**Background**

An operator places vending games in malls, arcades and family restaurants. It owns the machines, refills them and pays for every repair. It wants a robot-shaped lollipop vending machine that draws children over. The customer pays with a banknote and presses one button. A light game then awards one to five lollipops.

**Goals**

- Hold at least 100 lollipops in view: 45 mm round heads, 87 mm long with the stick, 15 g each.
- Pay out five lollipops within 10 s and count each one.
- In a jam, stop within 20 s with the drive unharmed.
- Show the operator's video clips on the robot's face.
- Keep button, note slot and prize opening 400 to 800 mm above the floor.
- Lock refill, cash and electrics. Refilling needs no tools.
- Let one technician change motor, controller or power supply on site through a service door.

**Constraints**

- 400 machines a year, at a middle price.
- Passes an 800 mm doorway; at most 900 mm deep, 1,750 mm high and 65 kg empty. One person rolls it on a level floor.
- Stands a sideways or forward push of 20 % of its weight at 1.3 m without tipping. Nothing a customer can grip breaks under that force.
- Doesn't tip when a customer leans on the controls with 400 N.
- Moving parts stay out of the player's reach, and opening any access to them stops them.
- Indoors, 5 to 35 °C. Mains 230 V, 110 W, through a detachable IEC C14 lead.
- Takes the operator's banknote unit: face 90 x 128 mm, fixings 74 x 144 mm, 80 mm deep behind its mounting panel, cash box hanging below.

---

### What the brief asks of the machine

The operator pays for repairs, so I keep one powered axis: the one that meters lollipops. Head, ears and arms are fixed, and the face moves only on its screen.

The loads:

- Push: 56 kg x 9.81 x 20 % = 110 N at 1.3 m, or 143 N m about the floor.
- Lean: 400 N on the console's front edge.
- Stock: I size the drive for 2 kg, above the 1.5 kg of 100 lollipops.

### Getting one lollipop out of a tangled heap

| Choice | Taken | Weighed against it | Why that loses |
|---|---|---|---|
| Metering | one notched disc | spirals, one prize per turn | at 50 mm pitch a 500 mm spiral holds 10, so 100 need ten spirals and ten motors |
| Disc's position | sloped at 50° | level | the outlet lies no higher than the heap, so surplus doesn't roll away from it |
| Outlet's roof | soft brush | rigid plate | its edge would trap sticks against the moving disc |
| Drive | round belt | motor on the disc's shaft | a jam goes straight into the gear teeth |
| Structure | steel frame, plastic shells | self-supporting shell | the shell's growth would reach the disc |

The disc is 326 mm across, with eight notches 49 mm wide for the 45 mm heads. Its top stands 22 mm above the bowl's floor, level with the middle of a head. The outlet's centre lies 132 x sin 50° = 101 mm higher than the disc's centre, so surplus rolls back as the stock falls. A full dome covers the outlet too, hence the brush.

Dome and bowl enclose about 12.4 litres above the disc. A hundred heads fill 4.8 litres, or 38 %. I estimate 110 when simply poured in; the sticks make that a matter for testing.

### Turning the disc, and letting it slip

- **Speed:** 20 rpm x 73/102 x 0.93 = 13.3 rpm, or 1.8 notches a second. Five full notches take 2.8 s.
- **Need:** if the whole heap were carried round level with the axis, 2 kg x 9.81 x sin 50° x 0.075 m = 1.1 N m.
- **Supply:** the motor's 3 N m becomes 4.2 N m at the disc. The belt should slip at about 50 N, and 50 N x 51 mm = 2.5 N m. That pull is an estimate to be tested.
- **Bearings:** two 6001, 32 mm between centres. A belt load of 150 N puts 150 x 54/32 = 253 N on the lower one, far below its rating of over 2 kN.

After 3 s without a count the disc backs up a little; after 15 s it stops.

### From the outlet to the child's hand

The stainless channel is 62 mm wide inside. An 87 mm lollipop can't turn over in it, so the stick trails. It falls at about 46° to a chute that turns the prize into the cup. Four light beams just below the outlet count each prize. Notches pass 0.56 s apart, which separates the counts.

### A frame for the disc, a skin for the robot

From its foot to the middle of the chest the polyethylene torso is 789 mm high. Over 15 K it grows 789 x 0.00015 x 15 = 1.8 mm, while the disc has only 1.6 mm to the bowl at its lower edge. So bowl, bearings and motor all stand on one steel deck, and the bowl floats in the chest, sealed to the dome by foam.

Four 25 x 1.5 mm posts carry a bridge, the neck and the head. With 110 N on the head, each bends by 110/4 x 444 mm = 12 N m. Over 1,040 mm³ that is 12 MPa, or twice that if the base plate gives no fixity; direct load adds about 5 MPa.

The arms hang on three M6 bolts each. A 110 N pull at the claw puts 110 x 328/170 = 212 N on the lowest, so wide washers spread it in the torso's wall, and steel sleeves take the tightening of the bolts.

### Materials and processes at 400 a year

| Pieces | Material | Process | What it asks of the shape |
|---|---|---|---|
| Torso, arms, head shell, ears, crest, console skirt, chute | HDPE | rotomoulding, then routing or drilling | even walls, round inside corners, loose fits |
| Drums, prize cup | ABS | injection moulding | 1° draft, 3° where the mould shuts off |
| Light rings; ear lenses | acrylic; polycarbonate | injection moulding | thin, even walls |
| Dome, number ring | PETG | forming over a plug | drafted sides, trimmed openings |
| Bowl; brow shell | HIPS; ABS | vacuum forming | the same |
| Disc; light divider | HDPE; PVC | routing from sheet | flat, with cutter-sized corners |
| Lid, face panel, console panel and edge | acrylic | laser | flat |
| Deck, pedestal, head frame, rear door | steel DC01 | laser, folded where needed | one thickness, straight bends |
| Base plate, posts, neck, payment door | mild steel S235 | laser or saw | flat or straight |
| Channel | stainless 304 | laser, fold, polish | open hat section |
| Hub, housing, pulleys; shaft | aluminium 6061; stainless 303 | turning | round, few set-ups |

Large shells rule out injection moulding at this volume: the tools would be far too big for 400 a year. Small parts do repay a simple aluminium tool, above all those used two or four to a machine.

### Bought parts and wiring

Motor, 12 V supply, screen and player, banknote unit, button, locks, castors and feet are bought. The supply gives 8.5 A against 7.1 A in play. One loom climbs a post and passes through the hollow neck to a splitter in the head. Leads to both steel doors hang in loops, so the doors open fully.

### Building it and getting back in

The deck is finished on a bench and bolted to the frame. The torso gets its arms, cup, pedestal and rear door on a stand, where every inside screw is reached through its open floor. It is then lowered over the frame. Bowl, disc, lights and dome follow from the front, and the head comes last.

For service, the rear opening is 340 x 540 mm. The power supply lifts out on its tray, and the motor's tail lies 260 mm inside.

### Verdict on each target

The model still lacks three changes that this table requires before release: the feet set further out, a switch on the refill lid, and screws with a pin in the socket on drums, number ring and mains inlet.

| Target | Verdict |
|---|---|
| 100 lollipops in view | to be tested; about 110 estimated |
| Five within 10 s, all counted | to be tested; 2.8 s with every notch full |
| Jam: stop within 20 s, drive unharmed | 15 s by the controller; belt slip to be tested |
| Video on the face | met, 10.1 inch screen |
| One button, light game for one to five | button and a ring of 16 lit cells are drawn; the game's program is still to be worked out |
| Controls at 400 to 800 mm | met: note slot 474, cup rim 518, button 673 |
| Three areas locked, tool-free refill | met for refill and cash, not yet for the electrics: refill lid, payment door and rear door each have a key of their own, as one key for all would open cash and electrics to whoever refills. Refilling takes only the lid's key. Screws with a pin in the socket hold the lid's ring, the dome, the console and the face, where plain ones would yield to any hex key. The number ring does come off with a plain key, but the dome under it stays. The drums come off with one too, which bares 12 V lamp leads and, at each shoulder, a 25 mm gap into the torso, over 700 mm above supply and controller. The mains inlet also has plain screws; a boot covers its tabs. All three need the pin in their screws |
| Repairs through a service door | to be tested; all three pass the opening, but the controller's far screws lie 353 mm inside and the motor bracket's far nuts 410 mm |
| 800 mm doorway | met, 717 mm over the ear lenses |
| Depth, height, mass | met: 812 mm of 900, about 1,573 mm of 1,750, 56 kg of 65 |
| Rolls with one person | to be tested; four 40 kg castors, feet wound up |
| 110 N push at 1.3 m | **missed** free-standing: 549 N x 0.215 m = 118 N m sideways and about 110 forward, against 143. Two 11 mm holes in the base take floor anchors. Before release, the feet must move out until the machine's tipping line lies more than 0.2 x 1.3 m = 0.26 m from its centre of mass, sideways and forward; they then reach past the skirt, so arms that are stiff enough to carry them, and that trip nobody, are still to be worked out |
| Grips hold 110 N | to be tested, above all the face on its frame |
| 400 N lean | met by estimate: 400 x 0.21 = 84 N m against 110; to be tested |
| Moving parts out of reach | to be tested with a probe; the disc lies beyond 335 mm of channel and a bend. An arm is longer than that, so the bend must stop it; if it doesn't, the chute needs a flap that the prize pushes open |
| Every access stops the drive | **missed** at the refill lid, which has no switch. Notches under the lid move at 0.2 m/s and should stall at about 2.5 N m / 0.14 m = 18 N, when the belt slips; to be tested. The rear door has a switch, and so has the payment door, as an arm through it may reach the belt; the two lie in series, and either cuts the motor. Before release, the lid needs a third in that line; its place at the lid's rim and its lead's way across the clear dome are still to be worked out |
| 5 to 35 °C | met for the disc's gap by the floating bowl, as the disc itself grows only 163 x 0.00015 x 15 = 0.4 mm of the 1.6; the rest to be tested |
| 230 V, 110 W | 7.1 A x 12 V = 85 W, or about 100 W from the mains at 85 % efficiency. A stalled motor takes 0.7 A more, which makes it 110 W, with nothing to spare; to be tested, and the controller must dim the lamps in a jam if it reads higher |
| Banknote unit, C14 lead | met: the payment door has a 91 x 129 mm opening for the face, studs at 74 x 144 and 95 mm free behind it for the unit's 80, with the cash box below; the inlet is a C14 |
| Middle price | not costed; tools and parts must be priced at 400 a year, and the operator asked for a figure |

design.py (build123d, millimetres) builds the pieces and their assembly, and ends with product, the parts list, where each made piece names the folder of its shop programs. Its other words: bodies: what moves as one, the first standing still; joins: how the copies of a body hold; joints: a tree, each at 0 in the pose drawn; stops: copies that meet at the end of a range; couples: gears, screws, belts and cables; cables: drawn only; order: each copy with the way it comes from, and how far; show: about six seconds of the product at work; in_place: wound, tied or threaded where it sits; yearly: how many are made in a year; spec: the ratings, loads, sizes and flows of such a product; turn: leaves its place by turning; drives: what moves each axis; tools: tool points with their payload. Part 1 of 5:

FILE: design.py
"""Mr Pop, a robot-shaped lollipop vending game: a notched disc under a dome pays out what a ring of lights awards."""
import functools
import math

from build123d import *


# ---------------------------------------------------------------- torso
TORSO_HALF, TORSO_FRONT, TORSO_FOOT = 268, -305, 73
TORSO_BACK, BACK_R, TORSO_WALL = 230, 40, 5
INNER_R, INNER_FILL = 3, 1  # the melt rounds the corners inside a rotomoulded shell
CORNER_R, FOOT_CHAMFER = 125, 10
ARCH = [(TORSO_HALF, 740), (265, 815), (256, 880), (229, 946), (180, 998), (110, 1032), (0, 1048)]
ARCH_FALL = 10  # the top falls away toward the back
CHEST_SLOPE, CHEST_Y, CHEST_Z, CHEST_R, CHEST_CORNER_R = 50, -145, 862, 236, 98
BEVEL_RUN, BEVEL_DROP = 100, 60  # the chamfer round the chest
HUMP_X, HUMP_R, HUMP_EDGE, HUMP_LEAN = 216, 95, (258, 996), 33
FLOOR_HOLE_INSET, FLOOR_HOLE_HALF, FLOOR_LEDGE = 15, 230, 290  # the floor is open but for a ledge along each side
FRONT_HOLE, FRONT_HOLE_Z = (176, 340), 385  # behind the pedestal
TORSO_BOLT_X, TORSO_BOLT_YS, SHOULDER_HOLE_R = 243, (-120, 120), 81.5
SLEEVE_6, SLEEVE_8 = (7, 12), (9, 14)  # steel sleeves in the polyethylene walls take the pull of the bolts

# ---------------------------------------------------------------- arms
SHOULDER_Y, SHOULDER_Z = 77, 913
UPPER_ARM, UPPER_ANGLE, FOREARM, FORE_ANGLE, WRIST = 321, 10, 210, 35, 266
ARM_W, ARM_T, ARM_CHAMFER, ARM_END_R = 88, 50, 7, 56
ARM_WALL, ARM_BOLTS, ARM_WIRE = 4, (190, 170), 45  # bolts down the upper arm and the forearm
HAND_R, HAND_T, HAND_ANGLE, CLAW_GAP, CLAW_ROOT, CLAW_TIP = 78, 39, 30, 50, 20, 62
SHOULDER_DRUM_R, SHOULDER_DRUM_L, ELBOW_DRUM_R, ELBOW_DRUM_L = 78, 100, 72, 49
DRUM_NOSE_R, DRUM_NOSE = 57, 25
DRUM_WALL, DRUM_WELL_R, DRAFT = 3, 37.2, 1
ROOT_R, SHUT_OFF = 1.5, 3  # mouldings: the radius where two walls meet, and the lean of edges along which the mould shuts
DRUM_MOUTH_R = 3  # under the light ring, whose lip it leads into the well
HALO_R, HALO_BORE_R, HALO_PROUD, HALO_DEPTH, HALO_WALL = 52, 35, 14, 20, 2.2
LED_RING = (96, 78, 2)

# ---------------------------------------------------------------- head
HEAD_Z, HEAD_DROOP = 1295, 8
HEAD_OUTLINE = (320, 206, 136, 610, 2400)  # half width, half height, radii of corners, sides and top
HEAD_PROFILE = [(9, -23), (0, 105), (14, 250), (48, 330), (105, 358)]  # inset from the outline, y
HEAD_WALL, HEAD_FLAT, FRONT_WALL, HEAD_WAY = 4, 4, 3, 26
BAND_FRONT, BAND_INSET = -48, 25
BAND_SEAT, SPIGOT_Y, SPIGOT_LIP = 35, -49, 46
BAND_CLIP, BAND_CLIP_WALL, BAND_CLIP_PITCH = (16, 24.6, 8), 1.5, 2.6  # the pitch in degrees along the top and the chin
FACE_OUTLINE = (217, 126, 62, 420, 1900)
FACE_Z, FACE_Y, FACE_T, BROW_Y = 1303, -58, 3, -73
FACE_SCREWS = [(161, 1403), (176, 1197)]
SHELL_SCREWS = [(160, 1345), (160, 1250)]
SCREEN, SCREEN_Z = (224, 125), 1298
LCD, LCD_EARS, LCD_PROUD, PANE = (235, 143, 8), (256, 120), 6, (248, 149)  # a 10.1 inch module behind a clear pane
HEAD_FRAME_HALF, HEAD_FRAME_TOP, HEAD_FRAME_WAIST, HEAD_FRAME_KNEE, HEAD_FRAME_T = 186, 1413, 1186, 1168, 2
HEAD_FOOT, HEAD_FOOT_SLOT, FRAME_WINDOW, PLAYER, PLAYER_HOLES, PLAYER_SOCKET = (140, 110), 30, (228, 129), (110, 70), (100, 60), 36
SPLITTER, SPLITTER_X, SPLITTER_SCREWS, SPLITTER_WAYS, SPLITTER_PITCH = (20, 74), 158, 66, 6, 9
CHIN_X, CHIN_Y = 130, 30
CHIN_Z, CHIN_SLOPE, CHIN_SKIN, CHIN_FOOT, CHIN_KNEE = 1093, 12.5, 4.6, (20, 24), 1180  # the frame's legs behind the chin screws
EAR_Y, EAR_R, EAR_T, EAR_ROUND, EAR_LENS_R = 108, 84, 40, 15, 64
EAR_BLADE = [(32, 1322), (205, 1546), (238, 1560), (258, 1530), (248, 1430), (182, 1262)]
EAR_FLANK, EAR_INSIDE, EAR_EDGE_R = [(342, 1240), (334, 1430), (296, 1570)], 272, 6
EAR_WALL, EAR_HOLE_R, EAR_BOLT_R, EAR_PLATE_R, EAR_PLATE_T, EAR_WIRE_D = 3.5, 56, 22, 50, 6, 12
LENS_T, LENS_PLAY, LENS_BARB, WALL_STRAY = 2.5, 0.2, 0.6, 0.8
CREST_BROW = [(-77, 1441), (-99, 1480), (-76, 1522), (-12, 1547), (48, 1553)]
CREST_CROWN = [(90, 1565), (185, 1573), (280, 1560), (335, 1526), (337, 1474), (300, 1430)]
CREST_HALVES, CREST_EDGE_R = (128, 88), 6
CREST_WALL, CREST_BOLTS, CREST_WAY = 3.5, (80, 110), 30
NECK_W, NECK_D, NECK_Y, NECK_R = 120, 100, 112, 8
NECK_WALL, NECK_FLANGE, NECK_BOLTS, NECK_WAYS = 3, (114, 92.5, 8), (76, 56), 38  # the mast stands in the front way, the loom takes the rear one
MAST_D, MAST_WALL, MAST_L, MAST_ROOT, MAST_PLAY = 25, 2, 425, 15, 0.3

# ---------------------------------------------------------------- ring, dome and disc, measured along and across the chest
RING_R, RING_BORE_R, RING_H, RING_EDGE_R, RING_SCREW_H = 228, 163, 32, 22, 7
TICK_R, TICK_DEPTH, TICK_ARC = 2, 0.6, 65  # the dial's ticks run this far over the ring's round edge
RING_WALL, RING_GAP, CELLS, CELL_RS, RIB_W, DIVIDER_RS, DIVIDER_T = 2.4, 0.6, 16, (188, 213), 8, (184, 218), 15
RING_BOARD_RS, RING_BOARD_ARC, RING_SCREW_R, BOARD_T, RING_SLOT = (186, 216), 86, 201, 1.6, (12, 20)
LUG_W, LUG_H, LUG_R, LUG_PILOT, CELL_CORNER_R = 16, 9, 225, 11, 4
DOME_R, DOME_CENTRE, DOME_WALL = 160, 22, 3
DOME_FLARE_R, GASKET = 168, (10, 12)  # the dome flares to the bowl's width, so that no stick catches under it; foam fills the gap between them
LID_TILT, LID_RISE, LID_R, LID_RING_R, LID_T, LID_HOLE_R = 30, 130, 70, 90, 5, 62
LID_SCREW_R, LID_LOCK_Y = 80, -43
LID_HINGE, LID_HINGE_HOLES = (50, 30, 1.1, 4.6), (17, 8.8)  # length, width, leaf, knuckle
DISC_R, DISC_TOP, NOTCHES, NOTCH_R, NOTCH_W, NOTCH_CHAMFER = 163, -33, 8, 140, 49, 2
HUB_SCREW_R, HUB_SCREW_TURN, RIM_SCREW_R = 25, 67, 142
DISC_T, DECK_TOP, BOWL_R, BOWL_WALL, BOWL_DRAFT, BOWL_HUB_R = 20, -58, 164.5, 3, 3, 37
BOWL_TOP, BOWL_SCREW_R, CHEST_HOLE_R, PILOT = 8, 78, 180, 2.3  # the bowl stands on the deck alone, and floats in the chest
OUTLET_R, OUTLET_ANGLE, OUTLET_D, OUTLET_DRAW = 138, 112.5, 62, 10  # under the notches, and drawn out along the channel
BRUSH_BACK, BRUSH_Z, BRUSH_ANGLE, BRUSH_ARC, BRUSH_LAND, BRUSH_RAMP = (6, 10), -2, 115, 58, 5, 7  # arc, land and ramp in degrees
TUFTS, TUFT_D, TUFT_L = 16, 4, 57
CAPSULE_D, STICK_D, STICK_L = 45, 3.5, 42

# ---------------------------------------------------------------- drive and prize channel
DECK_T, DECK_FOOT, DECK_FLANGES = 2, -195, (42, 52)
DECK_OUTLINE = [(105, -400), (105, -182), (215, -130), (215, 60), (140, 168), (140, 400)]
SHAFT_D, SHAFT_FLAT, FLAT_L, COLLAR_D, BEARING = 12, 5, 13, 16, (12, 28, 8)  # 6001-2RS
SEAT_FIT, SLIP_FIT, LEAD_IN = 0.01, 0.03, 0.5
SHAFT_GROOVE, BORE_GROOVE = (11.5, 1.1), (29.4, 1.3)  # DIN 471 12 x 1, DIN 472 28 x 1.2
HUB_D, HUB_T, HUB_BOSS_D, HUB_BOSS = 64, 8, 26, 8
HOUSING_D, HOUSING_L, HOUSING_FLANGE_D, HOUSING_FLANGE_T, HOUSING_LIP = 38, 48, 70, 8, 4
HOUSING_FLOAT, CENTRING_PLAY, CENTRING_BORE = 2, 0.2, 36
BEARING_TOP, SPACER_L, SPACER_BORE = -62, 24, 24
BELT_Z, BELT_D, DISC_PULLEY_D, MOTOR_PULLEY_D, MOTOR_DROP = -120, 8, 102, 73, 110
PULLEY_W, PULLEY_RIM, PULLEY_HUB_D, PULLEY_HUB, GROOVE_R = 14, 2, 28, 12, 4.5
MOTOR_FACE, MOTOR_BOLT_R, MOTOR_PILOT_D, MOTOR_SHAFT, MOTOR_FLAT = -138, 23, 18, (8, 34), 3
GEARBOX, MOTOR_CAN = (60, 42), (44, 62)
BRACKET_W, BRACKET_HALF, BRACKET_FOOT, BRACKET_STUDS, TENSION = 66, 49, 72, (122, 36), 8
CHANNEL_ANGLE, CHANNEL_W, CHANNEL_D, CHANNEL_T, CHANNEL_FLANGE = 21, 64, 64, 1, 18  # too tight for a lollipop to turn over in, so that its stick trails
CHANNEL_YS, CHANNEL_FLANGE_YS, CHANNEL_STUDS, CHANNEL_R = (-43, 335), (-28, 290), (-15, 262), 10
CHUTE_WALL, CHUTE_PLAY, CHUTE_SLEEVE, CHUTE_CORNER_R, CHUTE_GAP = 3, 0.2, 25, 9, 4  # the gap lets the cup move with the torso
CHUTE_MOUTH, CHUTE_FALL, CHUTE_KNEE, CHUTE_MITRE, CUP_LAMP_D, CUP_LAMP_L = (78, 76), 30, 52, 15, 8, 5
SENSOR_AT, SENSOR, BEAMS, BEAM_PITCH, BEAM_D, STANDOFF = (45, -33), (34, 62), 4, 13, 6, 10  # just below the outlet
SENSOR_TURN = 60  # the row of beams lies aslant, across the prize's fall

# ---------------------------------------------------------------- pedestal, console, cup and light bars
SHEET, PLATE = 1.5, 3
CLINCH = {3: (4.2, 6.3, 1.5), 4: (5.4, 7.9, 2), 6: (8.7, 11, 4)}  # self-clinching nuts: hole, body and its height
PEDESTAL_HALF, PEDESTAL_FRONT, PEDESTAL_CUT, PEDESTAL_TOP = 120, -402, 30, 584
PEDESTAL_FLANGE, PEDESTAL_BOLT_X, PEDESTAL_BOLT_ZS = 28, 105, (160, 520)
KICK = [(PEDESTAL_FRONT, 190), (-362, 152), (-362, 62), (-338, 26)]
SOUND_SLOT, SOUND_PITCH, SOUND_SLOTS = (12, 5), 12, 15
DOOR_HALF, DOOR_ZS, DOOR_GAP, DOOR_LOCK = 70, (204, 559), 5, (52, 538)
DOOR_T, DOOR_HINGE, STRIKE_LAPS = 3, (300, 25, 1, 3.6), (4, 5)  # the strike laps the door and the pedestal
SWITCH_PLATE, SWITCH_PLATE_AT, SWITCH_RISE, SWITCH_PLATE_SCREWS = (44, 31), (40, 211.5), 5.5, (15, -10.5)  # low enough for the stacker to swing out over it
BEZEL, BEZEL_AT, THROAT = (90, 128, 12), (-8, 474), (76, 22, 24)
ACCEPTOR_STUDS, ACCEPTOR_DEPTH, STACKER = (74, 144), 80, (84, 160)  # compact bill acceptor
CONSOLE_TILT, CONSOLE_Y, CONSOLE_Z = 7, -299, 682
CONSOLE_EDGE, CONSOLE_EDGE_T, CONSOLE_PANEL_T, CONSOLE_MARGIN = [(139, 0), (128, -108), (92, -156)], 15, 3, 4
CONSOLE_SCREWS, CONSOLE_WAIST, CONSOLE_WAIST_Z = [(111, -20), (74, -128)], [(123, -404), (86, -441)], 612
CONSOLE_WALL, CONSOLE_RIM, CONSOLE_WAY, CONSOLE_WAY_Y = 4, 38, (100, 50), -353
CONSOLE_BOLT_AT = [(86, -340), (74, -383)]  # the rear pair takes a lean on the console's edge, the front pair a lift
BUTTON_Y, BUTTON_D, BUTTON_H, BUTTON_LENS_D = -76, 86, 11, 62
BUTTON_STEM, BUTTON_TRAVEL = 24, 3
CUP_R, CUP_RIM_Z, CUP_TOP_Z, CUP_OUT, CUP_WALL = 66, 518, 631, 8, 3
CUP_WINDOW, CUP_WINDOW_Y = (84, 96), 8
CUP_WINDOW_R, CUP_LIP, CUP_LIP_WALL, CUP_BOSSES, CUP_BOSS_D = 12, 13, 2.5, (85, -54), 9
BAR_W, BAR_T, BAR_R, BAR_EDGE_R, BAR_FOOT, BAR_TOPS = 44, 13, 16, 4, 122, {-1: 406, 1: 597}
BAR_SHEET, BAR_GROOVE, BAR_LAND, BAR_SCREW_IN, INSERT_HOLE = 15, (12, 3), 30, 15, (5, 7)
PLINTH_INSET, PLINTH_FOOT, PLINTH_OPEN = 13, 26, 224

# ---------------------------------------------------------------- frame, rear door and electrics
TUBE, TUBE_WALL, POST_X, POST_YS, FRONT_POST_X, FRONT_POST_TOP = 25, 1.5, 148, (43, 110), 85, 660
BRIDGE_TOP, BRIDGE_HALF, BRIDGE_YS, BRIDGE_LIP, DECK_BOLT_X, DECK_BOLT_Z = 964, 163, (26, 176), 35, 105, 642
CASTOR_AT, CASTOR_HOLES, CASTOR_H, CASTOR_D, CASTOR_TRAIL = [(162, -176), (155, 182)], 48, 70, 50, 23
FOOT_AT, FOOT_M, FOOT_STUD, FOOT_D, FOOT_H, FOOT_BALL, FOOT_PAD = [(200, -242), (230, 160)], 10, 50, 50, 27, 14, 3
WELD_NUT, ANCHOR_AT, ANCHOR_D = (17, 8, 12.5), (195, -30), 11  # DIN 929 M10: flats, height, pilot; two M10 anchors may tie the plate to the floor
HATCH, HATCH_Z, HATCH_LAP, HATCH_HINGE, HATCH_HINGE_SCREWS = (340, 540), 510, 20, (480, 40, 1.5, 6), 140
STIFFENER, STIFFENER_L, STIFFENER_X = 20, 520, 125
SERVICE, SERVICE_Z, SPEAKER_Z, SPEAKER_CUT, SPEAKER_PITCH = (182, 200), 370, 330, 73, 63
COUNTER, COUNTER_SCREWS, COUNTER_X, COUNTER_Z, SWITCH_D = (42, 22), 54, 42, 430, 12
VENT, VENT_PITCH, VENTS, DOOR_VENT_ZS, FLOOR_VENT_Y = (60, 5), 14, 15, (-200, 200), 45
INLET_AT, INLET_CUT, INLET_SCREWS = (-90, 145), (27.5, 47.5), 40  # IEC 60320 C14 with switch and fuse
SUPPLY_AT, SUPPLY, SUPPLY_HOLES = (-100, -70), (97, 129, 30), (77, 105)
TRAY, TRAY_HOLES, TERMINALS, TERMINAL_PITCH, TERMINAL_X = (126, 129), (112, 80), 7, 9.5, 12
MAIN_AT, MAIN_BOARD, MAIN_HOLES, MAIN_LIFT = (70, -70), (160, 116), (150, 106), 10
MODEM_AT, MODEM, MODEM_HOLES = (40, 130), (76, 52, 22), 88
EARTH_AT = {"mains": (-50, 120), "bonding": (-80, 120), "pedestal": (-78, -326), "payment door": (-45, -163), "rear door": (-140, -120)}
LOOM_D, LOOM_WAY, LOOM_TIE_ZS, FRONT_TIE_Z, TIE = 7, 22, (300, 520, 740), 200, (3.6, 1.2)
LOCK_D, LOCK_FLATS, LOCK_L, LOCK_CAM = 19, 16, 12, 32  # cam lock in a 19 x 16 double-D hole
CAM_CRANKS = {"Lid": 3, "Payment": 5.5, "Rear": 3}  # they leave 1.2 behind the plastic walls, and 0.7 behind the strike
# Sockets of the main board: x, y
LAMPS = ("left shoulder", "left elbow", "left bar", "cup", "right bar", "right elbow", "right shoulder")
SOCKETS = {"power": (-63, 50), **{lamp: (-51 + 7 * k, 50) for k, lamp in enumerate(LAMPS)}, "acceptor": (15, 50), "modem": (31, 50), "door": (44, 50), "motor": (60, 50),
           "head": (56, 12), "console": (-56, -51), "counters": (-35, -51), "sensor": (-15, -51), "ring": (15, -51), "payment door": (36, -51), "speaker": (58, -51)}


# ================================================================ places that follow from the sizes
def sin(a):
    return math.sin(math.radians(a))


def cos(a):
    return math.cos(math.radians(a))


def tan(a):
    return math.tan(math.radians(a))


def polar(r, a):
    return r * cos(a), r * sin(a)


def hang(point, length, angle):
    """From a point (y, z) downward, swung forward by the angle."""
    return point[0] - length * sin(angle), point[1] - length * cos(angle)


def both_sides(points):
    """A right half, closed by its mirror image."""
    return [*points, *((-x, y) for x, y in reversed(points) if x)]


def grid(w, h):
    return [Pos(i * w / 2, j * h / 2) for i in SIDES for j in SIDES]


def around(r, count, first=0):
    return [Rot(0, 0, first + k * 360 / count) * Pos(r, 0) for k in range(count)]


def facing_front(y, z=0, x=0):
    return Plane((x, y, z), (1, 0, 0), (0, -1, 0)).location


def facing_back(x, z, y=TORSO_BACK):
    return Plane((x, y, z), (-1, 0, 0), (0, 1, 0)).location


def facing_side(side, x, point, angle=0):
    """On the left (-1) or right (1) side: z points outward, x down a limb that hangs at the angle."""
    return Plane((side * x, *point), (0, -sin(angle), -cos(angle)), (side, 0, 0)).location


def corner(side, z):
    """On a front corner of the torso: z points outward, y up."""
    way = Vector(side * sin(45), -cos(45), 0)
    centre = Vector(side * (TORSO_HALF - CORNER_R), TORSO_FRONT + CORNER_R, z)
    return Plane(centre + way * CORNER_R, Vector(0, 0, 1).cross(way), way).location


def up(z):
    return Pos(0, 0, z)


def spot(place, x=0, y=0, z=0):
    return (place * Pos(x, y, z)).position


def normal(place):
    return spot(place, z=1) - place.position


def flat(places, home=Location()):
    """The places as points of a sketch that lies on home."""
    return [tuple((home.inverse() * p).position)[:2] for p in places]


def droop(y):
    return (y - BAND_BACK) * tan(HEAD_DROOP)


def bowl_r(z):
    """Inside the bowl's wall."""
    return BOWL_R + (z - DECK_TOP - BOWL_WALL) * tan(BOWL_DRAFT)


SIDES = (-1, 1)
LOW, HIGH = (Align.CENTER, Align.CENTER, Align.MIN), (Align.CENTER, Align.CENTER, Align.MAX)
FLIP = Rot(180, 0, 0)

SHOULDER = (SHOULDER_Y, SHOULDER_Z)
ELBOW = hang(SHOULDER, UPPER_ARM, UPPER_ANGLE)
HAND = hang(ELBOW, WRIST, FORE_ANGLE)
ARM_FACE = TORSO_HALF + ARM_T
ELBOW_HALF_BEND = 90 - (FORE_ANGLE - UPPER_ANGLE) / 2
ARM_FIXINGS = {s: [facing_side(s, TORSO_HALF, p) * FLIP for p in (hang(SHOULDER, ARM_BOLTS[0], UPPER_ANGLE), ELBOW, hang(ELBOW, ARM_BOLTS[1], FORE_ANGLE))] for s in SIDES}
ARM_WIRES = {s: facing_side(s, TORSO_HALF, hang(ELBOW, -ARM_WIRE, UPPER_ANGLE)) for s in SIDES}
DRUMS = {s: [facing_side(s, ARM_FACE, SHOULDER, UPPER_ANGLE), facing_side(s, ARM_FACE, ELBOW, FORE_ANGLE + ELBOW_HALF_BEND)] for s in SIDES}
SHOULDER_NOTCHES, ELBOW_NOTCHES = [0], [s * ELBOW_HALF_BEND for s in SIDES]
DRUM_WIRE = Pos(-sum(LED_RING[:2]) / 4, 0, DRUM_NOSE)
ALL_DRUMS = [*DRUMS[-1], *DRUMS[1]]

BAND_BACK = HEAD_PROFILE[0][1]
HEAD_SIDE = HEAD_OUTLINE[0] - HEAD_FLAT
HEAD_FLOOR, HEAD_ROOF = (Location((0, NECK_Y, HEAD_Z - droop(NECK_Y) + s * (HEAD_OUTLINE[1] - HEAD_FLAT)), (-HEAD_DROOP, 0, 0)) for s in SIDES)
NECK_FOOT = Pos(0, NECK_Y, BRIDGE_TOP)
NECK_HOLES = grid(*NECK_BOLTS)
MAST_WAY, LOOM_HOLE = (Pos(0, s * NECK_WAYS / 2) for s in SIDES)
MAST = HEAD_FLOOR * MAST_WAY
MAST_TOP = MAST * up((HEAD_FLOOR.inverse() * HEAD_ROOF).position.Z)  # where it passes the roof
CREST_FIXINGS = [HEAD_ROOF * Pos(0, -10) * p * FLIP for p in grid(*CREST_BOLTS)]
EARS = {s: facing_side(s, HEAD_SIDE, (EAR_Y, HEAD_Z)) for s in SIDES}
EAR_HOLES = around(EAR_BOLT_R, 3)
HEAD_FRAME_Y = FACE_Y + FACE_T + FRONT_WALL
FACE_HOLES, SHELL_HOLES = ([facing_front(y, z, s * x) for x, z in points for s in SIDES] for y, points in ((FACE_Y, FACE_SCREWS), (FACE_Y + FACE_T, SHELL_SCREWS)))
FRAME_HOLES = [facing_front(HEAD_FRAME_Y, z, s * x) for x, z in (*FACE_SCREWS, *SHELL_SCREWS) for s in SIDES]
HEAD_SOLE = HEAD_FLOOR * up(HEAD_WALL)  # where the head frame stands
HEAD_KNEE, HEAD_TOE, HEAD_HEEL = Vector(0, HEAD_FRAME_Y, HEAD_FRAME_KNEE), *(spot(HEAD_SOLE, y=s * HEAD_FOOT[1] / 2) for s in SIDES)
PLAYER_SEAT = Plane((HEAD_KNEE + HEAD_TOE) / 2, (1, 0, 0), Vector(1, 0, 0).cross(HEAD_TOE - HEAD_KNEE)).location
PLAYER_POSTS = [PLAYER_SEAT * p for p in grid(*PLAYER_HOLES)]
FRAME_REAR = facing_back(0, SCREEN_Z, HEAD_FRAME_Y)  # the standoffs behind the face begin here
SCREEN_SEAT, SPLITTER_SEAT = FRAME_REAR * up(STANDOFF), FRAME_REAR * Pos(-SPLITTER_X, 0, STANDOFF)
SPLITTER_HOLES = [Pos(0, s * SPLITTER_SCREWS / 2) for s in SIDES]
FRAME_POSTS = [seat * p * up(-STANDOFF) for seat, holes in ((SCREEN_SEAT, grid(*LCD_EARS)), (SPLITTER_SEAT, SPLITTER_HOLES)) for p in holes]
CHIN_FEET = [Location((s * CHIN_X, CHIN_Y, CHIN_Z), (-CHIN_SLOPE, 0, 0)) for s in SIDES]
CHIN_SCREWS = [p * FLIP * up(CHIN_SKIN) for p in CHIN_FEET]
BAND = Pos(0, (BAND_FRONT + BAND_BACK) / 2, HEAD_Z)
BAND_WIRE = BAND * up(HEAD_OUTLINE[1] - BAND_SEAT)
BAND_CLIPS = [*(BAND * Rot(0, turn, 0) * up(HEAD_OUTLINE[1] - HEAD_OUTLINE[4]) * Rot(0, (k - 1.5) * BAND_CLIP_PITCH, 0) * up(HEAD_OUTLINE[4] - BAND_SEAT) for turn in (0, 180) for k in range(4)),
              *(BAND * Rot(0, 90 * s, 0) * up(HEAD_OUTLINE[0] - BAND_SEAT) for s in SIDES)]

CHEST = Location((0, CHEST_Y, CHEST_Z), (CHEST_SLOPE, 0, 0))
DOME_FOOT, FLANGE_R, BOWL_FLANGE_R = BOARD_T + DIVIDER_T, DIVIDER_RS[1], DOME_FLARE_R + GASKET[0]  # the dome lies on the light divider
LID = Location((0, 0, DOME_CENTRE), (-LID_TILT, 0, 0)) * up(LID_RISE)  # the dome's flat, in the chest's frame
LID_PIN = Pos(0, LID_R + 0.5, LID_T) * Rot(0, 0, -90)
LID_HINGE_SCREWS = {s: [Pos(s * LID_HINGE_HOLES[1], k * LID_HINGE_HOLES[0]) for k in SIDES] for s in SIDES}  # -1: the fixed leaf
LID_RING_HOLES = [*around(LID_SCREW_R, 2), *(up(-LID_T) * LID_PIN * p for p in LID_HINGE_SCREWS[-1])]
LID_HOLES = [LID_PIN * p for p in LID_HINGE_SCREWS[1]]
LID_LOCK = Pos(0, LID_LOCK_Y, LID_T) * Rot(0, 0, -90)
CELL = 360 / CELLS
RING_BOARDS = around(0, 4, 1.5 * CELL)
RING_BOARD_HOLES = [Pos(*polar(RING_SCREW_R, s * CELL)) for s in SIDES]
RING_HOLES = [board * hole for board in RING_BOARDS for hole in RING_BOARD_HOLES]
RING_SOCKET = Rot(0, 0, CELL / 2) * Pos(RING_SCREW_R, 0)
RING_SCREWS = [p * up(RING_SCREW_H) * Rot(0, 90, 0) for p in around(RING_R - RING_SCREW_H * tan(2 * DRAFT), 4, 45)]
OUTLET = Pos(*polar(OUTLET_R, OUTLET_ANGLE))
BOWL_HOLES = [up(DECK_TOP + BOWL_WALL) * p for p in around(BOWL_SCREW_R, 3, -CHANNEL_ANGLE)]
BRUSH_HOLES = [Rot(0, 0, BRUSH_ANGLE + s * (BRUSH_ARC + BRUSH_LAND) / 2) * Pos(bowl_r(BRUSH_Z), 0, BRUSH_Z) * Rot(0, BOWL_DRAFT - 90, 0) for s in SIDES]
RIM_HOLES = around(RIM_SCREW_R, 4, HUB_SCREW_TURN)

DECK_UNDER = DECK_TOP - DECK_T
HUB_FOOT = DECK_TOP + 1
HUB_TOP = HUB_FOOT + HUB_BOSS + HUB_T
SHAFT_SEAT = up(BEARING_TOP)
HUB_HOLES = around(HUB_SCREW_R, 4, HUB_SCREW_TURN)
HOUSING_HOLES = around(HUB_SCREW_R, 4, 45)  # a key reaches these screws through the hub's holes
BEARING_ZS = (BEARING_TOP - BEARING[2], BEARING_TOP - 2 * BEARING[2] - SPACER_L)
SHAFT_END = BELT_Z - PULLEY_W / 2 - PULLEY_HUB
DISC_PULLEY, MOTOR_PULLEY = up(BELT_Z) * FLIP, Location((0, -MOTOR_DROP, BELT_Z), (0, 0, -90))
MOTOR = MOTOR_PULLEY * up(MOTOR_FACE - BELT_Z)
HUB_SET, PULLEY_SET = (up(z) * Rot(0, 90, 0) for z in (HUB_BOSS / 2, (PULLEY_W + PULLEY_HUB) / 2))  # axes of the set screws
MOTOR_HOLES = around(MOTOR_BOLT_R, 4, 45)
BRACKET_HOLES = [Pos(0, -MOTOR_DROP, DECK_TOP) * p * FLIP for p in grid(*BRACKET_STUDS)]
CHANNEL = OUTLET * Location((0, 0, DECK_UNDER), (0, 0, 180 - CHANNEL_ANGLE))  # y runs down the channel, x to its outer side
CHANNEL_HOLES = [Pos(s * (CHANNEL_W / 2 + CHANNEL_FLANGE - 7), y, DECK_T) * FLIP for y in CHANNEL_STUDS for s in SIDES]
DECK_STUDS = [*BRACKET_HOLES, *(CHANNEL * p for p in CHANNEL_HOLES)]
SENSOR_SEATS, CHUTE_SEATS = ({s: Plane((s * CHANNEL_W / 2, *at), (0, s, 0), (s, 0, 0)).location * Rot(0, 0, -s * turn) for s in SIDES}
                             for at, turn in ((SENSOR_AT, SENSOR_TURN), ((CHANNEL_YS[1] - CHUTE_SLEEVE / 2, -CHANNEL_D / 2), 0)))
SENSOR_POSTS = [Pos(0, s * (SENSOR[1] / 2 - 4)) for s in SIDES]
BEAM_YS = [(k - (BEAMS - 1) / 2) * BEAM_PITCH for k in range(BEAMS)]
DECK_FRONT, DECK_KNEE = spot(CHEST, 0, DECK_FOOT, DECK_TOP).Y, spot(CHEST, 0, DECK_FOOT, DECK_TOP).Z
FRONT_POST_Y = DECK_FRONT + DECK_T + TUBE / 2
DECK_TOP_HOLES = [Pos(s * DECK_BOLT_X, POST_YS[0] + 2, BRIDGE_TOP + DECK_T) for s in SIDES]
DECK_FOOT_HOLES = [facing_front(DECK_FRONT, DECK_BOLT_Z, s * FRONT_POST_X) for s in SIDES]

BASE = up(TORSO_FOOT)
CASTORS = [Pos(s * x, y, CASTOR_H) * Rot(0, 0, -90) for x, y in CASTOR_AT for s in SIDES]
FEET = [Pos(s * x, y) for x, y in FOOT_AT for s in SIDES]
CASTOR_BOLTS = [castor * p for castor in CASTORS for p in grid(CASTOR_HOLES, CASTOR_HOLES)]
TORSO_BOLTS = [Pos(s * TORSO_BOLT_X, y, TORSO_FOOT) for y in TORSO_BOLT_YS for s in SIDES]
TRAY_SEAT, MAIN_SEAT, MODEM_SEAT = (Pos(*p, TORSO_FOOT) for p in (SUPPLY_AT, MAIN_AT, MODEM_AT))
SUPPLY_SEAT = TRAY_SEAT * up(PLATE)
SUPPLY_SCREWS, TRAY_SCREWS = ([TRAY_SEAT * p for p in grid(*holes)] for holes in (SUPPLY_HOLES, TRAY_HOLES))
EARTHS = {name: Pos(*at) for name, at in EARTH_AT.items()}
FLOOR_EARTHS = [EARTHS["mains"], EARTHS["bonding"]]
MAIN_BOARD_HOLES = [*grid(*MAIN_HOLES), *(Pos(0, s * MAIN_HOLES[1] / 2) for s in SIDES)]
MAIN_POSTS = [MAIN_SEAT * p for p in MAIN_BOARD_HOLES]
MODEM_SCREWS = [MODEM_SEAT * p for p in around(MODEM_HOLES / 2, 2)]
SERVICE_FACE = facing_front(FRONT_POST_Y - TUBE / 2 - PLATE, SERVICE_Z)
SPEAKER = Pos(0, SPEAKER_Z - SERVICE_Z)
COUNTERS = [Pos(s * COUNTER_X, COUNTER_Z - SERVICE_Z) for s in SIDES]
RESET = Pos(0, COUNTER_Z - SERVICE_Z)
SPEAKER_HOLES = [SPEAKER * p for p in grid(SPEAKER_PITCH, SPEAKER_PITCH)]
COUNTER_HOLES = [c * p for c in COUNTERS for p in around(COUNTER_SCREWS / 2, 2)]

HATCH_FACE = facing_back(0, HATCH_Z, TORSO_BACK + HATCH_HINGE[2] + SHEET)
HATCH_PIN = facing_back(HATCH[0] / 2 + HATCH_LAP + HATCH_HINGE[3] / 2 + 0.5, HATCH_Z)
HATCH_SCREWS = [Pos(-HATCH_HINGE[1] / 2 + 7, (k - 1.5) * HATCH_HINGE_SCREWS) for k in range(4)]
HATCH_LOCK = Pos(HATCH[0] / 2 - 20, 0)
DOOR_SWITCH = facing_back(-HATCH[0] / 2 - HATCH_LAP / 2 - 1, HATCH_Z - 120)
INLET_SEAT = facing_back(*INLET_AT)
INLET_HOLES = [INLET_SEAT * p for p in around(INLET_SCREWS / 2, 2)]

DOOR_Z = sum(DOOR_ZS) / 2
DOOR_FACE = facing_front(PEDESTAL_FRONT + SHEET - DOOR_T, DOOR_Z)
DOOR_PIN = facing_front(PEDESTAL_FRONT + SHEET + DOOR_HINGE[2], DOOR_Z, -DOOR_HALF - DOOR_GAP / 2)
ACCEPTOR, PAYMENT_LOCK, SWITCH_SEAT = (Pos(x, z - DOOR_Z) for x, z in (BEZEL_AT, DOOR_LOCK, SWITCH_PLATE_AT))
SWITCH_HOLES = [Pos(s * SWITCH_PLATE_SCREWS[0], SWITCH_PLATE_SCREWS[1]) for s in SIDES]
SWITCH_LIFT = PLATE - HATCH_HINGE[2]  # a spacer brings the switch as near to this door as the other is to the rear door
PAYMENT_SWITCH = DOOR_FACE * SWITCH_SEAT * Pos(0, SWITCH_RISE, SWITCH_LIFT - DOOR_T - PLATE)
ACCEPTOR_HOLES = [ACCEPTOR * p * FLIP for p in grid(*ACCEPTOR_STUDS)]
LOCKS = [CHEST * LID * LID_LOCK, DOOR_FACE * PAYMENT_LOCK, HATCH_FACE * HATCH_LOCK]
PEDESTAL_BOLTS = [facing_back(s * PEDESTAL_BOLT_X, z, TORSO_FRONT) for z in PEDESTAL_BOLT_ZS for s in SIDES]
CONSOLE = Location((0, CONSOLE_Y, CONSOLE_Z), (CONSOLE_TILT, 0, 0))
CONSOLE_SEAT = CONSOLE * up(-CONSOLE_PANEL_T - CONSOLE_EDGE_T)
CONSOLE_HOLES = [Pos(s * x, y) for x, y in CONSOLE_SCREWS for s in SIDES]
CONSOLE_BOLTS = [Pos(s * x, y, PEDESTAL_TOP) for x, y in CONSOLE_BOLT_AT for s in SIDES]
CONSOLE_HOLE = Pos(0, CONSOLE_WAY_Y, PEDESTAL_TOP)
BUTTON = CONSOLE * Pos(0, BUTTON_Y)
CUP = corner(-1, CUP_RIM_Z)
CUP_RIM = Plane((0, 0, CUP_R / 2), z_dir=(0, cos(SHUT_OFF), sin(SHUT_OFF)))  # in the cup's frame; the rim falls a little toward the front
CUP_HOLES = [Pos(0, y) for y in CUP_BOSSES]
MOUTH = Pos(0, CUP_WINDOW_Y, -CUP_LIP - CHUTE_GAP) * Rot(CHUTE_FALL, 0, 0)  # the chute's, in the cup's frame
MOUTH_LAMP = MOUTH * Pos(0, CHUTE_MOUTH[1] / 2 + CHUTE_WALL, -33) * Rot(-90, 0, 0)  # on its roof
CHUTE_END = CUP.inverse() * CHEST * CHANNEL * facing_back(0, -CHANNEL_D / 2, CHANNEL_YS[1])  # where the channel ends in it
BAR_L = {s: BAR_TOPS[s] - BAR_FOOT for s in SIDES}
BARS = {s: corner(s, BAR_FOOT + BAR_L[s] / 2) for s in SIDES}
BAR_HOLES = {s: [Pos(0, k * (BAR_L[s] / 2 - BAR_SCREW_IN)) for k in SIDES] for s in SIDES}
BAR_WIRES = {s: BARS[s] * Pos(0, BAR_LAND + 12 - BAR_L[s] / 2) for s in SIDES}
INSIDE_CORNER = up(-TORSO_WALL - 0.25) * FLIP  # where a washer bears in the hollow of a corner


# ================================================================ sketches that several pieces use
def shrunk(face, inset):
    return face if not inset else Face(face.outer_wire().offset_2d(-inset))


def polygon(points, radius=0):
    with BuildSketch() as sketch:
        Polygon(*points, align=None)
        if radius:
            fillet(sketch.vertices(), radius)
    return sketch.face()


def rounded(w, h, radius):
    with BuildSketch() as sketch:
        RectangleRounded(w, h, radius)
    return sketch.face()


def circle(radius):
    with BuildSketch() as sketch:
        Circle(radius)
    return sketch.face()


def sector(inner, outer, arc, radius=2):
    """Part of a ring, centred on x."""
    with BuildSketch() as sketch:
        with BuildLine():
            a, b = (CenterArc((0, 0), r, -arc / 2, arc) for r in (inner, outer))
            Line(a @ 0, b @ 0)
            Line(a @ 1, b @ 1)
        make_face()
        fillet(sketch.vertices(), radius)
    return sketch.face()


def lock_hole():
    with BuildSketch() as sketch:
        Circle(LOCK_D / 2 + 0.1)
        Rectangle(2 * LOCK_D, LOCK_FLATS + 0.2, mode=Mode.INTERSECT)
    return sketch.face()


def folded(points, thick, radii):
    """Section of a folded sheet: one face runs through the points, the metal lies on its left; radii are the inner ones."""
    points = [Vector(p) for p in points]
    lefts = [(b - a).normalized().rotate(Axis.Z, 90) for a, b in zip(points, points[1:])]
    other = [p + (a + b) * (thick / (1 + a.dot(b))) for p, a, b in zip(points, [lefts[0], *lefts], [*lefts, lefts[-1]])]
    with BuildSketch() as sketch:
        Polygon(*(tuple(p)[:2] for p in (*points, *reversed(other))), align=None)
        for k in range(1, len(points) - 1):
            radius = radii[k - 1] if isinstance(radii, list) else radii
            inner, outer = (other[k], points[k]) if lefts[k - 1].cross(lefts[k]).Z > 0 else (points[k], other[k])
            fillet(sketch.vertices().sort_by_distance(outer)[0], radius + thick)
            fillet(sketch.vertices().sort_by_distance(inner)[0], radius)
    return sketch.face()


def cushion(outline, inset=0):
    """Four shallow arcs with round corners, as head and face have them."""
    a, b, r, side, top = (size - inset for size in outline)
    x = a - r
    for _ in range(20):
        z = b - top + math.sqrt((top - r) ** 2 - x * x)
        x = a - side + math.sqrt((side - r) ** 2 - z * z)
    centre = Vector(x, z)
    u, v = (centre - Vector(a - side, 0)).normalized(), (centre - Vector(0, b - top)).normalized()
    quarter = [centre + way * r for way in (u, (u + v).normalized(), v)]
    half = [*quarter, Vector(0, b), *(Vector(-p.X, p.Y) for p in reversed(quarter)), Vector(-a, 0)]
    ring = [*half, *(-p for p in half), half[0]]
    return Face(Wire([Edge.make_three_point_arc(*ring[k:k + 3]) for k in range(0, 16, 2)]))


def slab(place, face, low, high):
    """The face, laid on the place and extruded from low to high along its z."""
    return Solid.extrude(place * up(low) * face, normal(place) * (high - low))


def turned(points, radii=None):
    """A half section (r, z) revolved about z; radii rounds the corners with those numbers."""
    with BuildPart() as body:
        with BuildSketch(Plane.XZ) as section:
            Polygon(*points, align=None)
            for k, radius in (radii or {}).items():
                fillet(section.vertices().sort_by_distance((*points[k], 0))[0], radius)
        revolve(axis=Axis.Z)
    return body.part


def creases(body, hollow, least):
    """The body's hollow or proud edges at which its surface turns by more than the least angle."""
    normals = {}
    for face in body.faces():
        for edge in face.edges():
            normals.setdefault(edge, []).append(face.normal_at(edge @ 0.5))
    return [edge for edge, (a, *b) in normals.items() if b and a.get_angle(b[0]) > least and body.solid().is_inside(edge @ 0.5 + (a - b[0]).normalized() * 0.3) == hollow]


def pierce(windows=(), holes=()):
    """Routs windows (name, place, outline, from, to) and drills holes (places, diameter, depth, countersink) in the piece that is being built."""
    for _, place, outline, low, high in windows:
        add(slab(place, outline, low, high), mode=Mode.SUBTRACT)
    for places, d, depth, *sink in holes:
        with Locations(*(p * up(0.8) for p in places)):
            Cylinder(d / 2, depth + 0.8, align=HIGH, mode=Mode.SUBTRACT)
            if sink:
                Cone(d / 2, sink[0] / 2 + 0.8, (sink[0] - d) / 2 + 0.8, align=HIGH, mode=Mode.SUBTRACT)


# ================================================================ outer bodies; with an inset, the room inside their wall
@functools.cache
def torso_plan(inset=0):
    with BuildSketch() as plan:
        with Locations((0, (TORSO_FRONT + TORSO_BACK) / 2)):
            Rectangle(2 * (TORSO_HALF - inset), TORSO_BACK - TORSO_FRONT - 2 * inset)
        fillet(plan.vertices().group_by(Axis.Y)[0], CORNER_R - inset)
        fillet(plan.vertices().group_by(Axis.Y)[-1], BACK_R - inset)
    return plan.face()


def torso_arch(inset):
    """The torso from the front, where y is 0."""
    ends = [Vector(0, 1), Vector(0, -1)]
    curve = Edge.make_spline([Vector(p) for p in both_sides(ARCH)], ends)
    spots = [curve @ (k / 40) + (curve % (k / 40)).rotate(Axis.Z, 90) * inset for k in range(41)]
    with BuildSketch() as arch:
        with BuildLine():
            add(Edge.make_spline(spots, ends, parameters=[k * curve.length / 40 for k in range(41)], scale=False))
            Polyline(spots[-1], (spots[-1].X, -100), (spots[0].X, -100), spots[0])
        make_face()
    return arch.face()


def chest_outline(grow):
    with BuildSketch() as outline:
        Rectangle(2 * (CHEST_R + grow), CHEST_R + grow, align=(Align.CENTER, Align.MAX))
        fillet(outline.vertices().group_by(Axis.Y)[0], CHEST_CORNER_R + grow)
        Circle(CHEST_R + grow, arc_size=180, align=None)
    return outline.face()


@functools.cache
def torso_body(inset=0):
    sunk, edge = inset * math.hypot(BEVEL_RUN, BEVEL_DROP) / BEVEL_RUN, FOOT_CHAMFER - inset * (2 - math.sqrt(2))
    with BuildPart() as hump:
        with Locations(Location((HUMP_X, *SHOULDER), (0, 0, 180))):
            Sphere(HUMP_R - inset)
        split(bisect_by=Plane((HUMP_EDGE[0], SHOULDER_Y, HUMP_EDGE[1]), z_dir=Vector(cos(HUMP_LEAN), 0, -sin(HUMP_LEAN)).rotate(Axis.X, -ARCH_FALL)).offset(-inset), keep=Keep.BOTTOM)
        mirror(about=Plane.YZ)
    with BuildPart() as waste:  # all that lies in front of the chest and its chamfer
        with Locations(CHEST * up(-2.5 * BEVEL_DROP)):
            Box(1400, 1400, 800, align=LOW)
        loft([CHEST * up(-k * BEVEL_DROP - sunk) * chest_outline(k * BEVEL_RUN) for k in (-0.2, 3)], ruled=True, mode=Mode.SUBTRACT)
        with Locations(CHEST * up(-inset)):
            Box(1400, 1400, 600, align=LOW)
    with BuildPart() as corners:
        with Locations((0, TORSO_FRONT + CORNER_R, 0)):
            Box(3 * TORSO_HALF, 2 * CORNER_R, 2 * CHEST_Z, align=(Align.CENTER, Align.MAX, Align.MIN))
        extrude(torso_plan(inset), 2 * CHEST_Z, dir=(0, 0, 1), mode=Mode.SUBTRACT)
    with BuildPart() as body:
        back = TORSO_BACK - inset
        extrude(facing_front(back, -back * tan(ARCH_FALL)) * torso_arch(inset), TORSO_BACK - TORSO_FRONT + 30, dir=(0, -cos(ARCH_FALL), sin(ARCH_FALL)))
        fillet(body.faces().sort_by(Axis.Y)[-1].edges().sort_by(Axis.Z)[1:], BACK_R - inset)
        add(corners.part, mode=Mode.SUBTRACT)
        split(bisect_by=Plane.XY.offset(TORSO_FOOT + inset + edge))
        loft([up(TORSO_FOOT + inset + rise) * torso_plan(inset + edge - rise) for rise in (0, edge)], ruled=True)
        add(waste.part, mode=Mode.SUBTRACT)
        add(hump.part)
        if inset:
            fillet([*creases(body.part, False, 95), *creases(body.part, True, 30)], INNER_R + 0.5)
    return body.part


@functools.cache
def head_body(inset=0, flats=None):
    """The rear shell: a cushion that sinks and narrows toward the back, with flats for ears, crest and neck, and a seat for the light band."""
    flats = inset if flats is None else flats
    with BuildLine():
        side = Spline(HEAD_PROFILE, tangents=((-0.14, 1), (1, 0)))
    sections = []
    for k in range(19):
        t = 1 - (1 - k / 18) ** 1.3
        point = side @ t + (side % t).rotate(Axis.Z, -90) * inset
        y = BAND_BACK + inset if k == 0 else point.Y
        sections.append(facing_front(y, HEAD_Z - droop(point.Y)) * cushion(HEAD_OUTLINE, point.X))
    with BuildPart() as body:
        loft(sections)
        for place, way in ((EARS[1], 1), (EARS[-1], 1), (HEAD_ROOF, 1), (HEAD_FLOOR, -1)):
            with Locations(place * up(-way * flats)):
                Box(500, 500, 50, align=LOW if way > 0 else HIGH, mode=Mode.SUBTRACT)
        if inset >= 0:
            seat = facing_front(BAND_BACK + inset, HEAD_Z)
            add(slab(seat, cushion(HEAD_OUTLINE, BAND_SEAT + inset), 0, BAND_BACK - SPIGOT_Y))
            if inset:
                step = body.faces().filter_by(Plane.XZ).sort_by(Axis.Y)[1]
                fillet(step.inner_wires()[0].edges(), inset + 1.1)
                fillet(creases(body.part, False, 60), INNER_R / 2)
    return body.part


BROW = [(1.08, BAND_FRONT + 6), (1, BAND_FRONT), (0.85, -57), (0.6, -67), (0.32, BROW_Y), (0.17, BROW_Y + 1.5)]  # share of the way from face to band, y

@functools.cache
def brow_body(inset=0):
    """The front shell: it swells from the light band to the rim of the face and falls to the panel's seat."""
    band = [size - BAND_INSET for size in HEAD_OUTLINE]
    run = (band[0] + band[1] - FACE_OUTLINE[0] - FACE_OUTLINE[1]) / 2
    floor = FACE_Y + FACE_T
    with BuildLine():
        swell = Spline([(share * run, y) for share, y in BROW])
        fall = Spline(swell @ 1, (4.5, floor - 8), (0.5, floor + 5), tangents=(swell % 1, (-0.3, 1)))
    sections = []
    for point, way in [(edge @ (k / n), edge % (k / n)) for edge, n, first in ((swell, 10, 0), (fall, 5, 1)) for k in range(first, n + 1)]:
        share, inward = point.X / run, way.rotate(Axis.Z, -90)
        outline = [f + (b - f) * share for f, b in zip(FACE_OUTLINE, band)]
        sections.append(facing_front(point.Y + inset * inward.Y, FACE_Z + (HEAD_Z - FACE_Z) * share) * cushion(outline, -inset * inward.X))
    with BuildPart() as body:
        loft(sections)
        add(slab(facing_front(floor + inset, FACE_Z), cushion(FACE_OUTLINE, -12), -12, 0))
    return body.part


@functools.cache
def arm_body(inset=0):
    """The right arm, with its back on the torso's side."""
    with BuildSketch() as limb:
        for origin, angle, length in ((SHOULDER, UPPER_ANGLE, UPPER_ARM), (ELBOW, FORE_ANGLE, FOREARM)):
            with Locations(Location(origin, -90 - angle)):
                Circle(ARM_END_R)
                Rectangle(length, ARM_W, align=(Align.MIN, Align.CENTER))
        fillet(limb.vertices().sort_by_distance(hang(ELBOW, FOREARM, FORE_ANGLE))[:2], 12)
    with BuildSketch() as claw:
        with Locations(Location(HAND, -90 - HAND_ANGLE)):
            Circle(HAND_R)
            with Locations((CLAW_ROOT + HAND_R / 2, 0)):
                SlotCenterToCenter(HAND_R, CLAW_GAP, mode=Mode.SUBTRACT)
            with Locations((CLAW_TIP, 0)):
                Rectangle(HAND_R, 2 * HAND_R, align=(Align.MIN, Align.CENTER), mode=Mode.SUBTRACT)
    with BuildPart() as body:
        for outline, thick in ((limb, ARM_T), (claw, HAND_T)):
            with BuildPart():
                block = extrude(Plane.YZ.offset(TORSO_HALF + inset) * shrunk(outline.face(), inset), thick - 2 * inset, dir=(1, 0, 0))
                chamfer(block.faces().sort_by(Axis.X)[-1].edges(), ARM_CHAMFER - inset * (2 - math.sqrt(2)))
        if inset:
            fillet(creases(body.part, True, 25), inset)
            chamfer(creases(body.part, False, 60), INNER_FILL)
    return body.part


@functools.cache
def ear_body(inset=0):
    """The right ear: a round boss and a blade that leans back and in over the head."""
    root, lead, tip, heel, belly, tail = EAR_BLADE
    with BuildSketch() as side:
        with BuildLine():
            Polyline(tail, root, lead)
            ThreePointArc(lead, tip, heel)
            ThreePointArc(heel, belly, tail)
        make_face()
        fillet(side.vertices().sort_by(Axis.Y)[2:], 20)
    with BuildSketch() as front:
        with BuildLine():
            ThreePointArc(EAR_FLANK)
            Polyline(EAR_FLANK[-1], (EAR_INSIDE, EAR_FLANK[-1][1]), (EAR_INSIDE, EAR_FLANK[0][1]), EAR_FLANK[0])
        make_face()
    with BuildPart() as boss:
        add(slab(EARS[1], circle(EAR_R - inset), -30, EAR_T - inset))
        fillet(boss.faces().sort_by(Axis.X)[-1].edges(), EAR_ROUND - inset)
    with BuildPart() as body:
        extrude(Plane.YZ * shrunk(side.face(), inset), 2 * HEAD_SIDE, dir=(1, 0, 0))
        extrude(Plane.XZ * shrunk(front.face(), inset), 2 * HEAD_SIDE, dir=(0, 1, 0), mode=Mode.INTERSECT)
        fillet(body.faces().sort_by(Axis.X)[-1].edges(), EAR_EDGE_R - inset)
        add(boss.part)
        add(head_body(-1 - inset, -inset), mode=Mode.SUBTRACT)
        if inset:
            fillet(creases(body.part, True, 30), inset)
            chamfer(creases(body.part, False, 80), INNER_FILL)
    return body.part


@functools.cache
def crest_body(inset=0):
    """Two lobes that lie over the head from the brow to the back."""
    roof = [tuple(spot(HEAD_ROOF, y=y))[1:] for y in (90, -118)]
    with BuildSketch() as side:
        with BuildLine():
            brow = Spline(CREST_BROW)
            crown = Spline(brow @ 1, *CREST_CROWN)
            Polyline(crown @ 1, (252, 1451), *roof, (BAND_BACK - 2, 1494), (BAND_FRONT - 5, 1476), (BROW_Y + 2, 1459), brow @ 0)
        make_face()
    low, high = CREST_BROW[0][1], CREST_CROWN[1][1]
    lean = (CREST_HALVES[0] - CREST_HALVES[1]) / (high - low)
    front = polygon(both_sides([(CREST_HALVES[0] + 30 * lean, low - 30), (CREST_HALVES[1] - 30 * lean, high + 30)]))
    with BuildPart() as body:
        extrude(Plane.YZ * shrunk(side.face(), inset), 2 * CREST_HALVES[0], both=True)
        extrude(Plane.XZ * shrunk(front, inset), 4 * CREST_HALVES[0], both=True, mode=Mode.INTERSECT)
        flanks = [e for face in body.faces().sort_by(Axis.X)[::len(body.faces()) - 1] for e in face.edges()]
        fillet([e for e in flanks if e.length > 150 and e.geom_type != GeomType.LINE], CREST_EDGE_R - inset)
    return body.part


def pedestal_plan(inset=0):
    return polygon(both_sides([(PEDESTAL_HALF - inset, TORSO_FRONT - inset), (PEDESTAL_HALF - inset, PEDESTAL_FRONT + PEDESTAL_CUT + inset * tan(22.5)),
                               (PEDESTAL_HALF - PEDESTAL_CUT - inset * tan(22.5), PEDESTAL_FRONT + inset)]))


@functools.cache
def console_body(inset=0):
    """The dark faceted skirt that carries the console."""
    waist = up(CONSOLE_WAIST_Z) * polygon(both_sides([(CONSOLE_WAIST[0][0], TORSO_FRONT), *CONSOLE_WAIST]))
    with BuildPart() as body:
        loft([up(PEDESTAL_TOP) * pedestal_plan(), waist], ruled=True)
        extrude(waist, CONSOLE_Z - CONSOLE_WAIST_Z, dir=(0, 0, 1))
        split(bisect_by=Plane(CONSOLE_SEAT), keep=Keep.BOTTOM)
        if inset:
            for face in body.faces():
                split(bisect_by=Plane(face.center(), z_dir=face.normal_at()).offset(-inset), keep=Keep.BOTTOM)
            fillet(creases(body.part, False, 95), INNER_R - 1)
    return body.part


@functools.cache
def dome_body(inset=0):
    """A half sphere on a short drafted wall and a flared foot, with a flat for the lid."""
    r, lean, flare = DOME_R - inset, 3 * DRAFT, DOME_FLARE_R + DOME_FOOT + (DOME_WALL - inset) * math.sqrt(2)
    with BuildPart() as body:
        with BuildSketch(Plane.XZ):
            with BuildLine():
                crown = CenterArc((0, DOME_CENTRE), r, lean, 90 - lean)
                Polyline(crown @ 1, (0, 0), ((crown @ 0).X + (crown @ 0).Y * tan(lean), 0), crown @ 0)
            make_face()
            Polygon((0, 0), (flare, 0), (flare - 2 * DOME_CENTRE, 2 * DOME_CENTRE), (0, 2 * DOME_CENTRE), align=None)
        revolve(axis=Axis.Z)
        split(bisect_by=Plane(LID).offset(-inset), keep=Keep.BOTTOM)
        fillet(body.faces().filter_by(GeomType.PLANE).sort_by(Axis.Z)[-1].edges(), 7 - inset)
    return body.part


def bowl_body(grow=0):
    """The room in the bowl; grown by the wall, its outside."""
    floor = DECK_TOP + BOWL_WALL - grow
    return turned([(0, floor), (bowl_r(floor) + grow, floor), (bowl_r(BOWL_TOP) + grow, BOWL_TOP), (0, BOWL_TOP)], {1: 2.5 + grow})


def outlet_outline(grow=0):
    with BuildSketch() as outline:
        with Locations(OUTLET * Rot(0, 0, 90 - CHANNEL_ANGLE) * Pos(OUTLET_DRAW / 2, 0)):
            SlotCenterToCenter(OUTLET_DRAW, OUTLET_D + 2 * grow)
    return outline.face()


def ring_body(inset=0, below=0):
    r = [RING_R - inset - z * tan(2 * DRAFT) for z in (-below, RING_H - inset)]
    return turned([(0, -below), (r[0], -below), (r[1], RING_H - inset), (0, RING_H - inset)], {2: RING_EDGE_R - inset})


# ================================================================ frame
def bore(places, d, home=Location()):
    """Round holes in the sketch that is being drawn."""
    with Locations(*flat(places, home)):
        Circle(d / 2, mode=Mode.SUBTRACT)


def slot_row(size, pitch, count, y):
    with Locations((0, y)), GridLocations(pitch, 0, count, 1):
        SlotOverall(*size, rotation=90, mode=Mode.SUBTRACT)


def box_tube(w, h, wall, radius):
    with BuildSketch() as section:
        RectangleRounded(w, h, radius)
        RectangleRounded(w - 2 * wall, h - 2 * wall, radius - wall, mode=Mode.SUBTRACT)
    return section.face()


def make_base_plate():
    with BuildPart() as plate:
        with BuildSketch():
            add(torso_plan(PLINTH_INSET))
            bore(CASTOR_BOLTS, CLINCH[6][0])
            bore(TORSO_BOLTS, 8)
            bore(FEET, WELD_NUT[2])
            bore([Pos(s * ANCHOR_AT[0], ANCHOR_AT[1]) for s in SIDES], ANCHOR_D)
            bore([*MAIN_POSTS, *MODEM_SCREWS, *TRAY_SCREWS], 3)  # tapped
            bore(SUPPLY_SCREWS, 8)  # room for the heads under the tray
            bore(FLOOR_EARTHS, 4)
            slot_row(VENT, VENT_PITCH, VENTS, FLOOR_VENT_Y)  # air for the supply
        extrude(amount=-PLATE)
    return plate.part


def make_supply_tray():
    """The supply is screwed to it from below, and the two lift out together through the rear door."""
    with BuildPart() as tray:
        with BuildSketch():
            RectangleRounded(*TRAY, 5)
            bore([*grid(*SUPPLY_HOLES), *grid(*TRAY_HOLES)], 3.4)
        extrude(amount=PLATE)
    return tray.part


def make_plinth_skirt():
    """A rolled strip round the castors, open at the back for the brake pedals."""
    x, front, back = TORSO_HALF - PLINTH_INSET, TORSO_FRONT + PLINTH_INSET, TORSO_BACK - PLINTH_INSET
    radii = [r - PLINTH_INSET - SHEET for r in (BACK_R, CORNER_R, CORNER_R, BACK_R)]
    with BuildPart() as skirt:
        section = folded([(-PLINTH_OPEN, back), (-x, back), (-x, front), (x, front), (x, back), (PLINTH_OPEN, back)], SHEET, radii)
        extrude(section, CASTOR_H - PLINTH_FOOT, dir=(0, 0, 1))
    return skirt.part


def make_post():
    with BuildPart() as post:
        extrude(box_tube(TUBE, TUBE, TUBE_WALL, 2 * TUBE_WALL), BRIDGE_TOP - PLATE - TORSO_FOOT)
    return post.part


def make_front_post():
    with BuildPart() as post:
        extrude(box_tube(TUBE, TUBE, TUBE_WALL, 2 * TUBE_WALL), FRONT_POST_TOP - TORSO_FOOT)
        pierce(holes=[([facing_front(-TUBE / 2, DECK_BOLT_Z - TORSO_FOOT)], 6.6, TUBE + 1)])
    return post.part


def make_bridge():
    """Ties the posts together and carries neck and deck."""
    front, back = BRIDGE_YS
    with BuildPart() as bridge:
        extrude(Plane.YZ * folded([(back, -BRIDGE_LIP), (back, 0), (front, 0)], PLATE, PLATE), BRIDGE_HALF, both=True)
        with BuildSketch():
            for places, d in (([NECK_FOOT * LOOM_HOLE], LOOM_WAY), ([NECK_FOOT * p for p in NECK_HOLES], 9), (DECK_TOP_HOLES, CLINCH[6][0])):
                with Locations(*flat(places)):
                    Circle(d / 2)
        extrude(amount=-PLATE, mode=Mode.SUBTRACT)
    return bridge.part


def make_service_panel():
    """Speaker, counters and reset button, reached through the payment door."""
    with BuildPart() as panel:
        with BuildSketch():
            RectangleRounded(*SERVICE, 5)
            bore([SPEAKER], SPEAKER_CUT)
            bore([RESET], SWITCH_D + 0.2)
            bore([*SPEAKER_HOLES, *COUNTER_HOLES], 3)  # tapped
            with Locations(*COUNTERS):
                RectangleRounded(*COUNTER, 1, mode=Mode.SUBTRACT)
        extrude(amount=-PLATE)
    return panel.part


def make_neck():
    with BuildPart() as neck:
        extrude(box_tube(NECK_W, NECK_D, NECK_WALL, NECK_R), 2 * NECK_D)
        split(bisect_by=Plane(NECK_FOOT.inverse() * HEAD_FLOOR), keep=Keep.BOTTOM)
    return neck.part
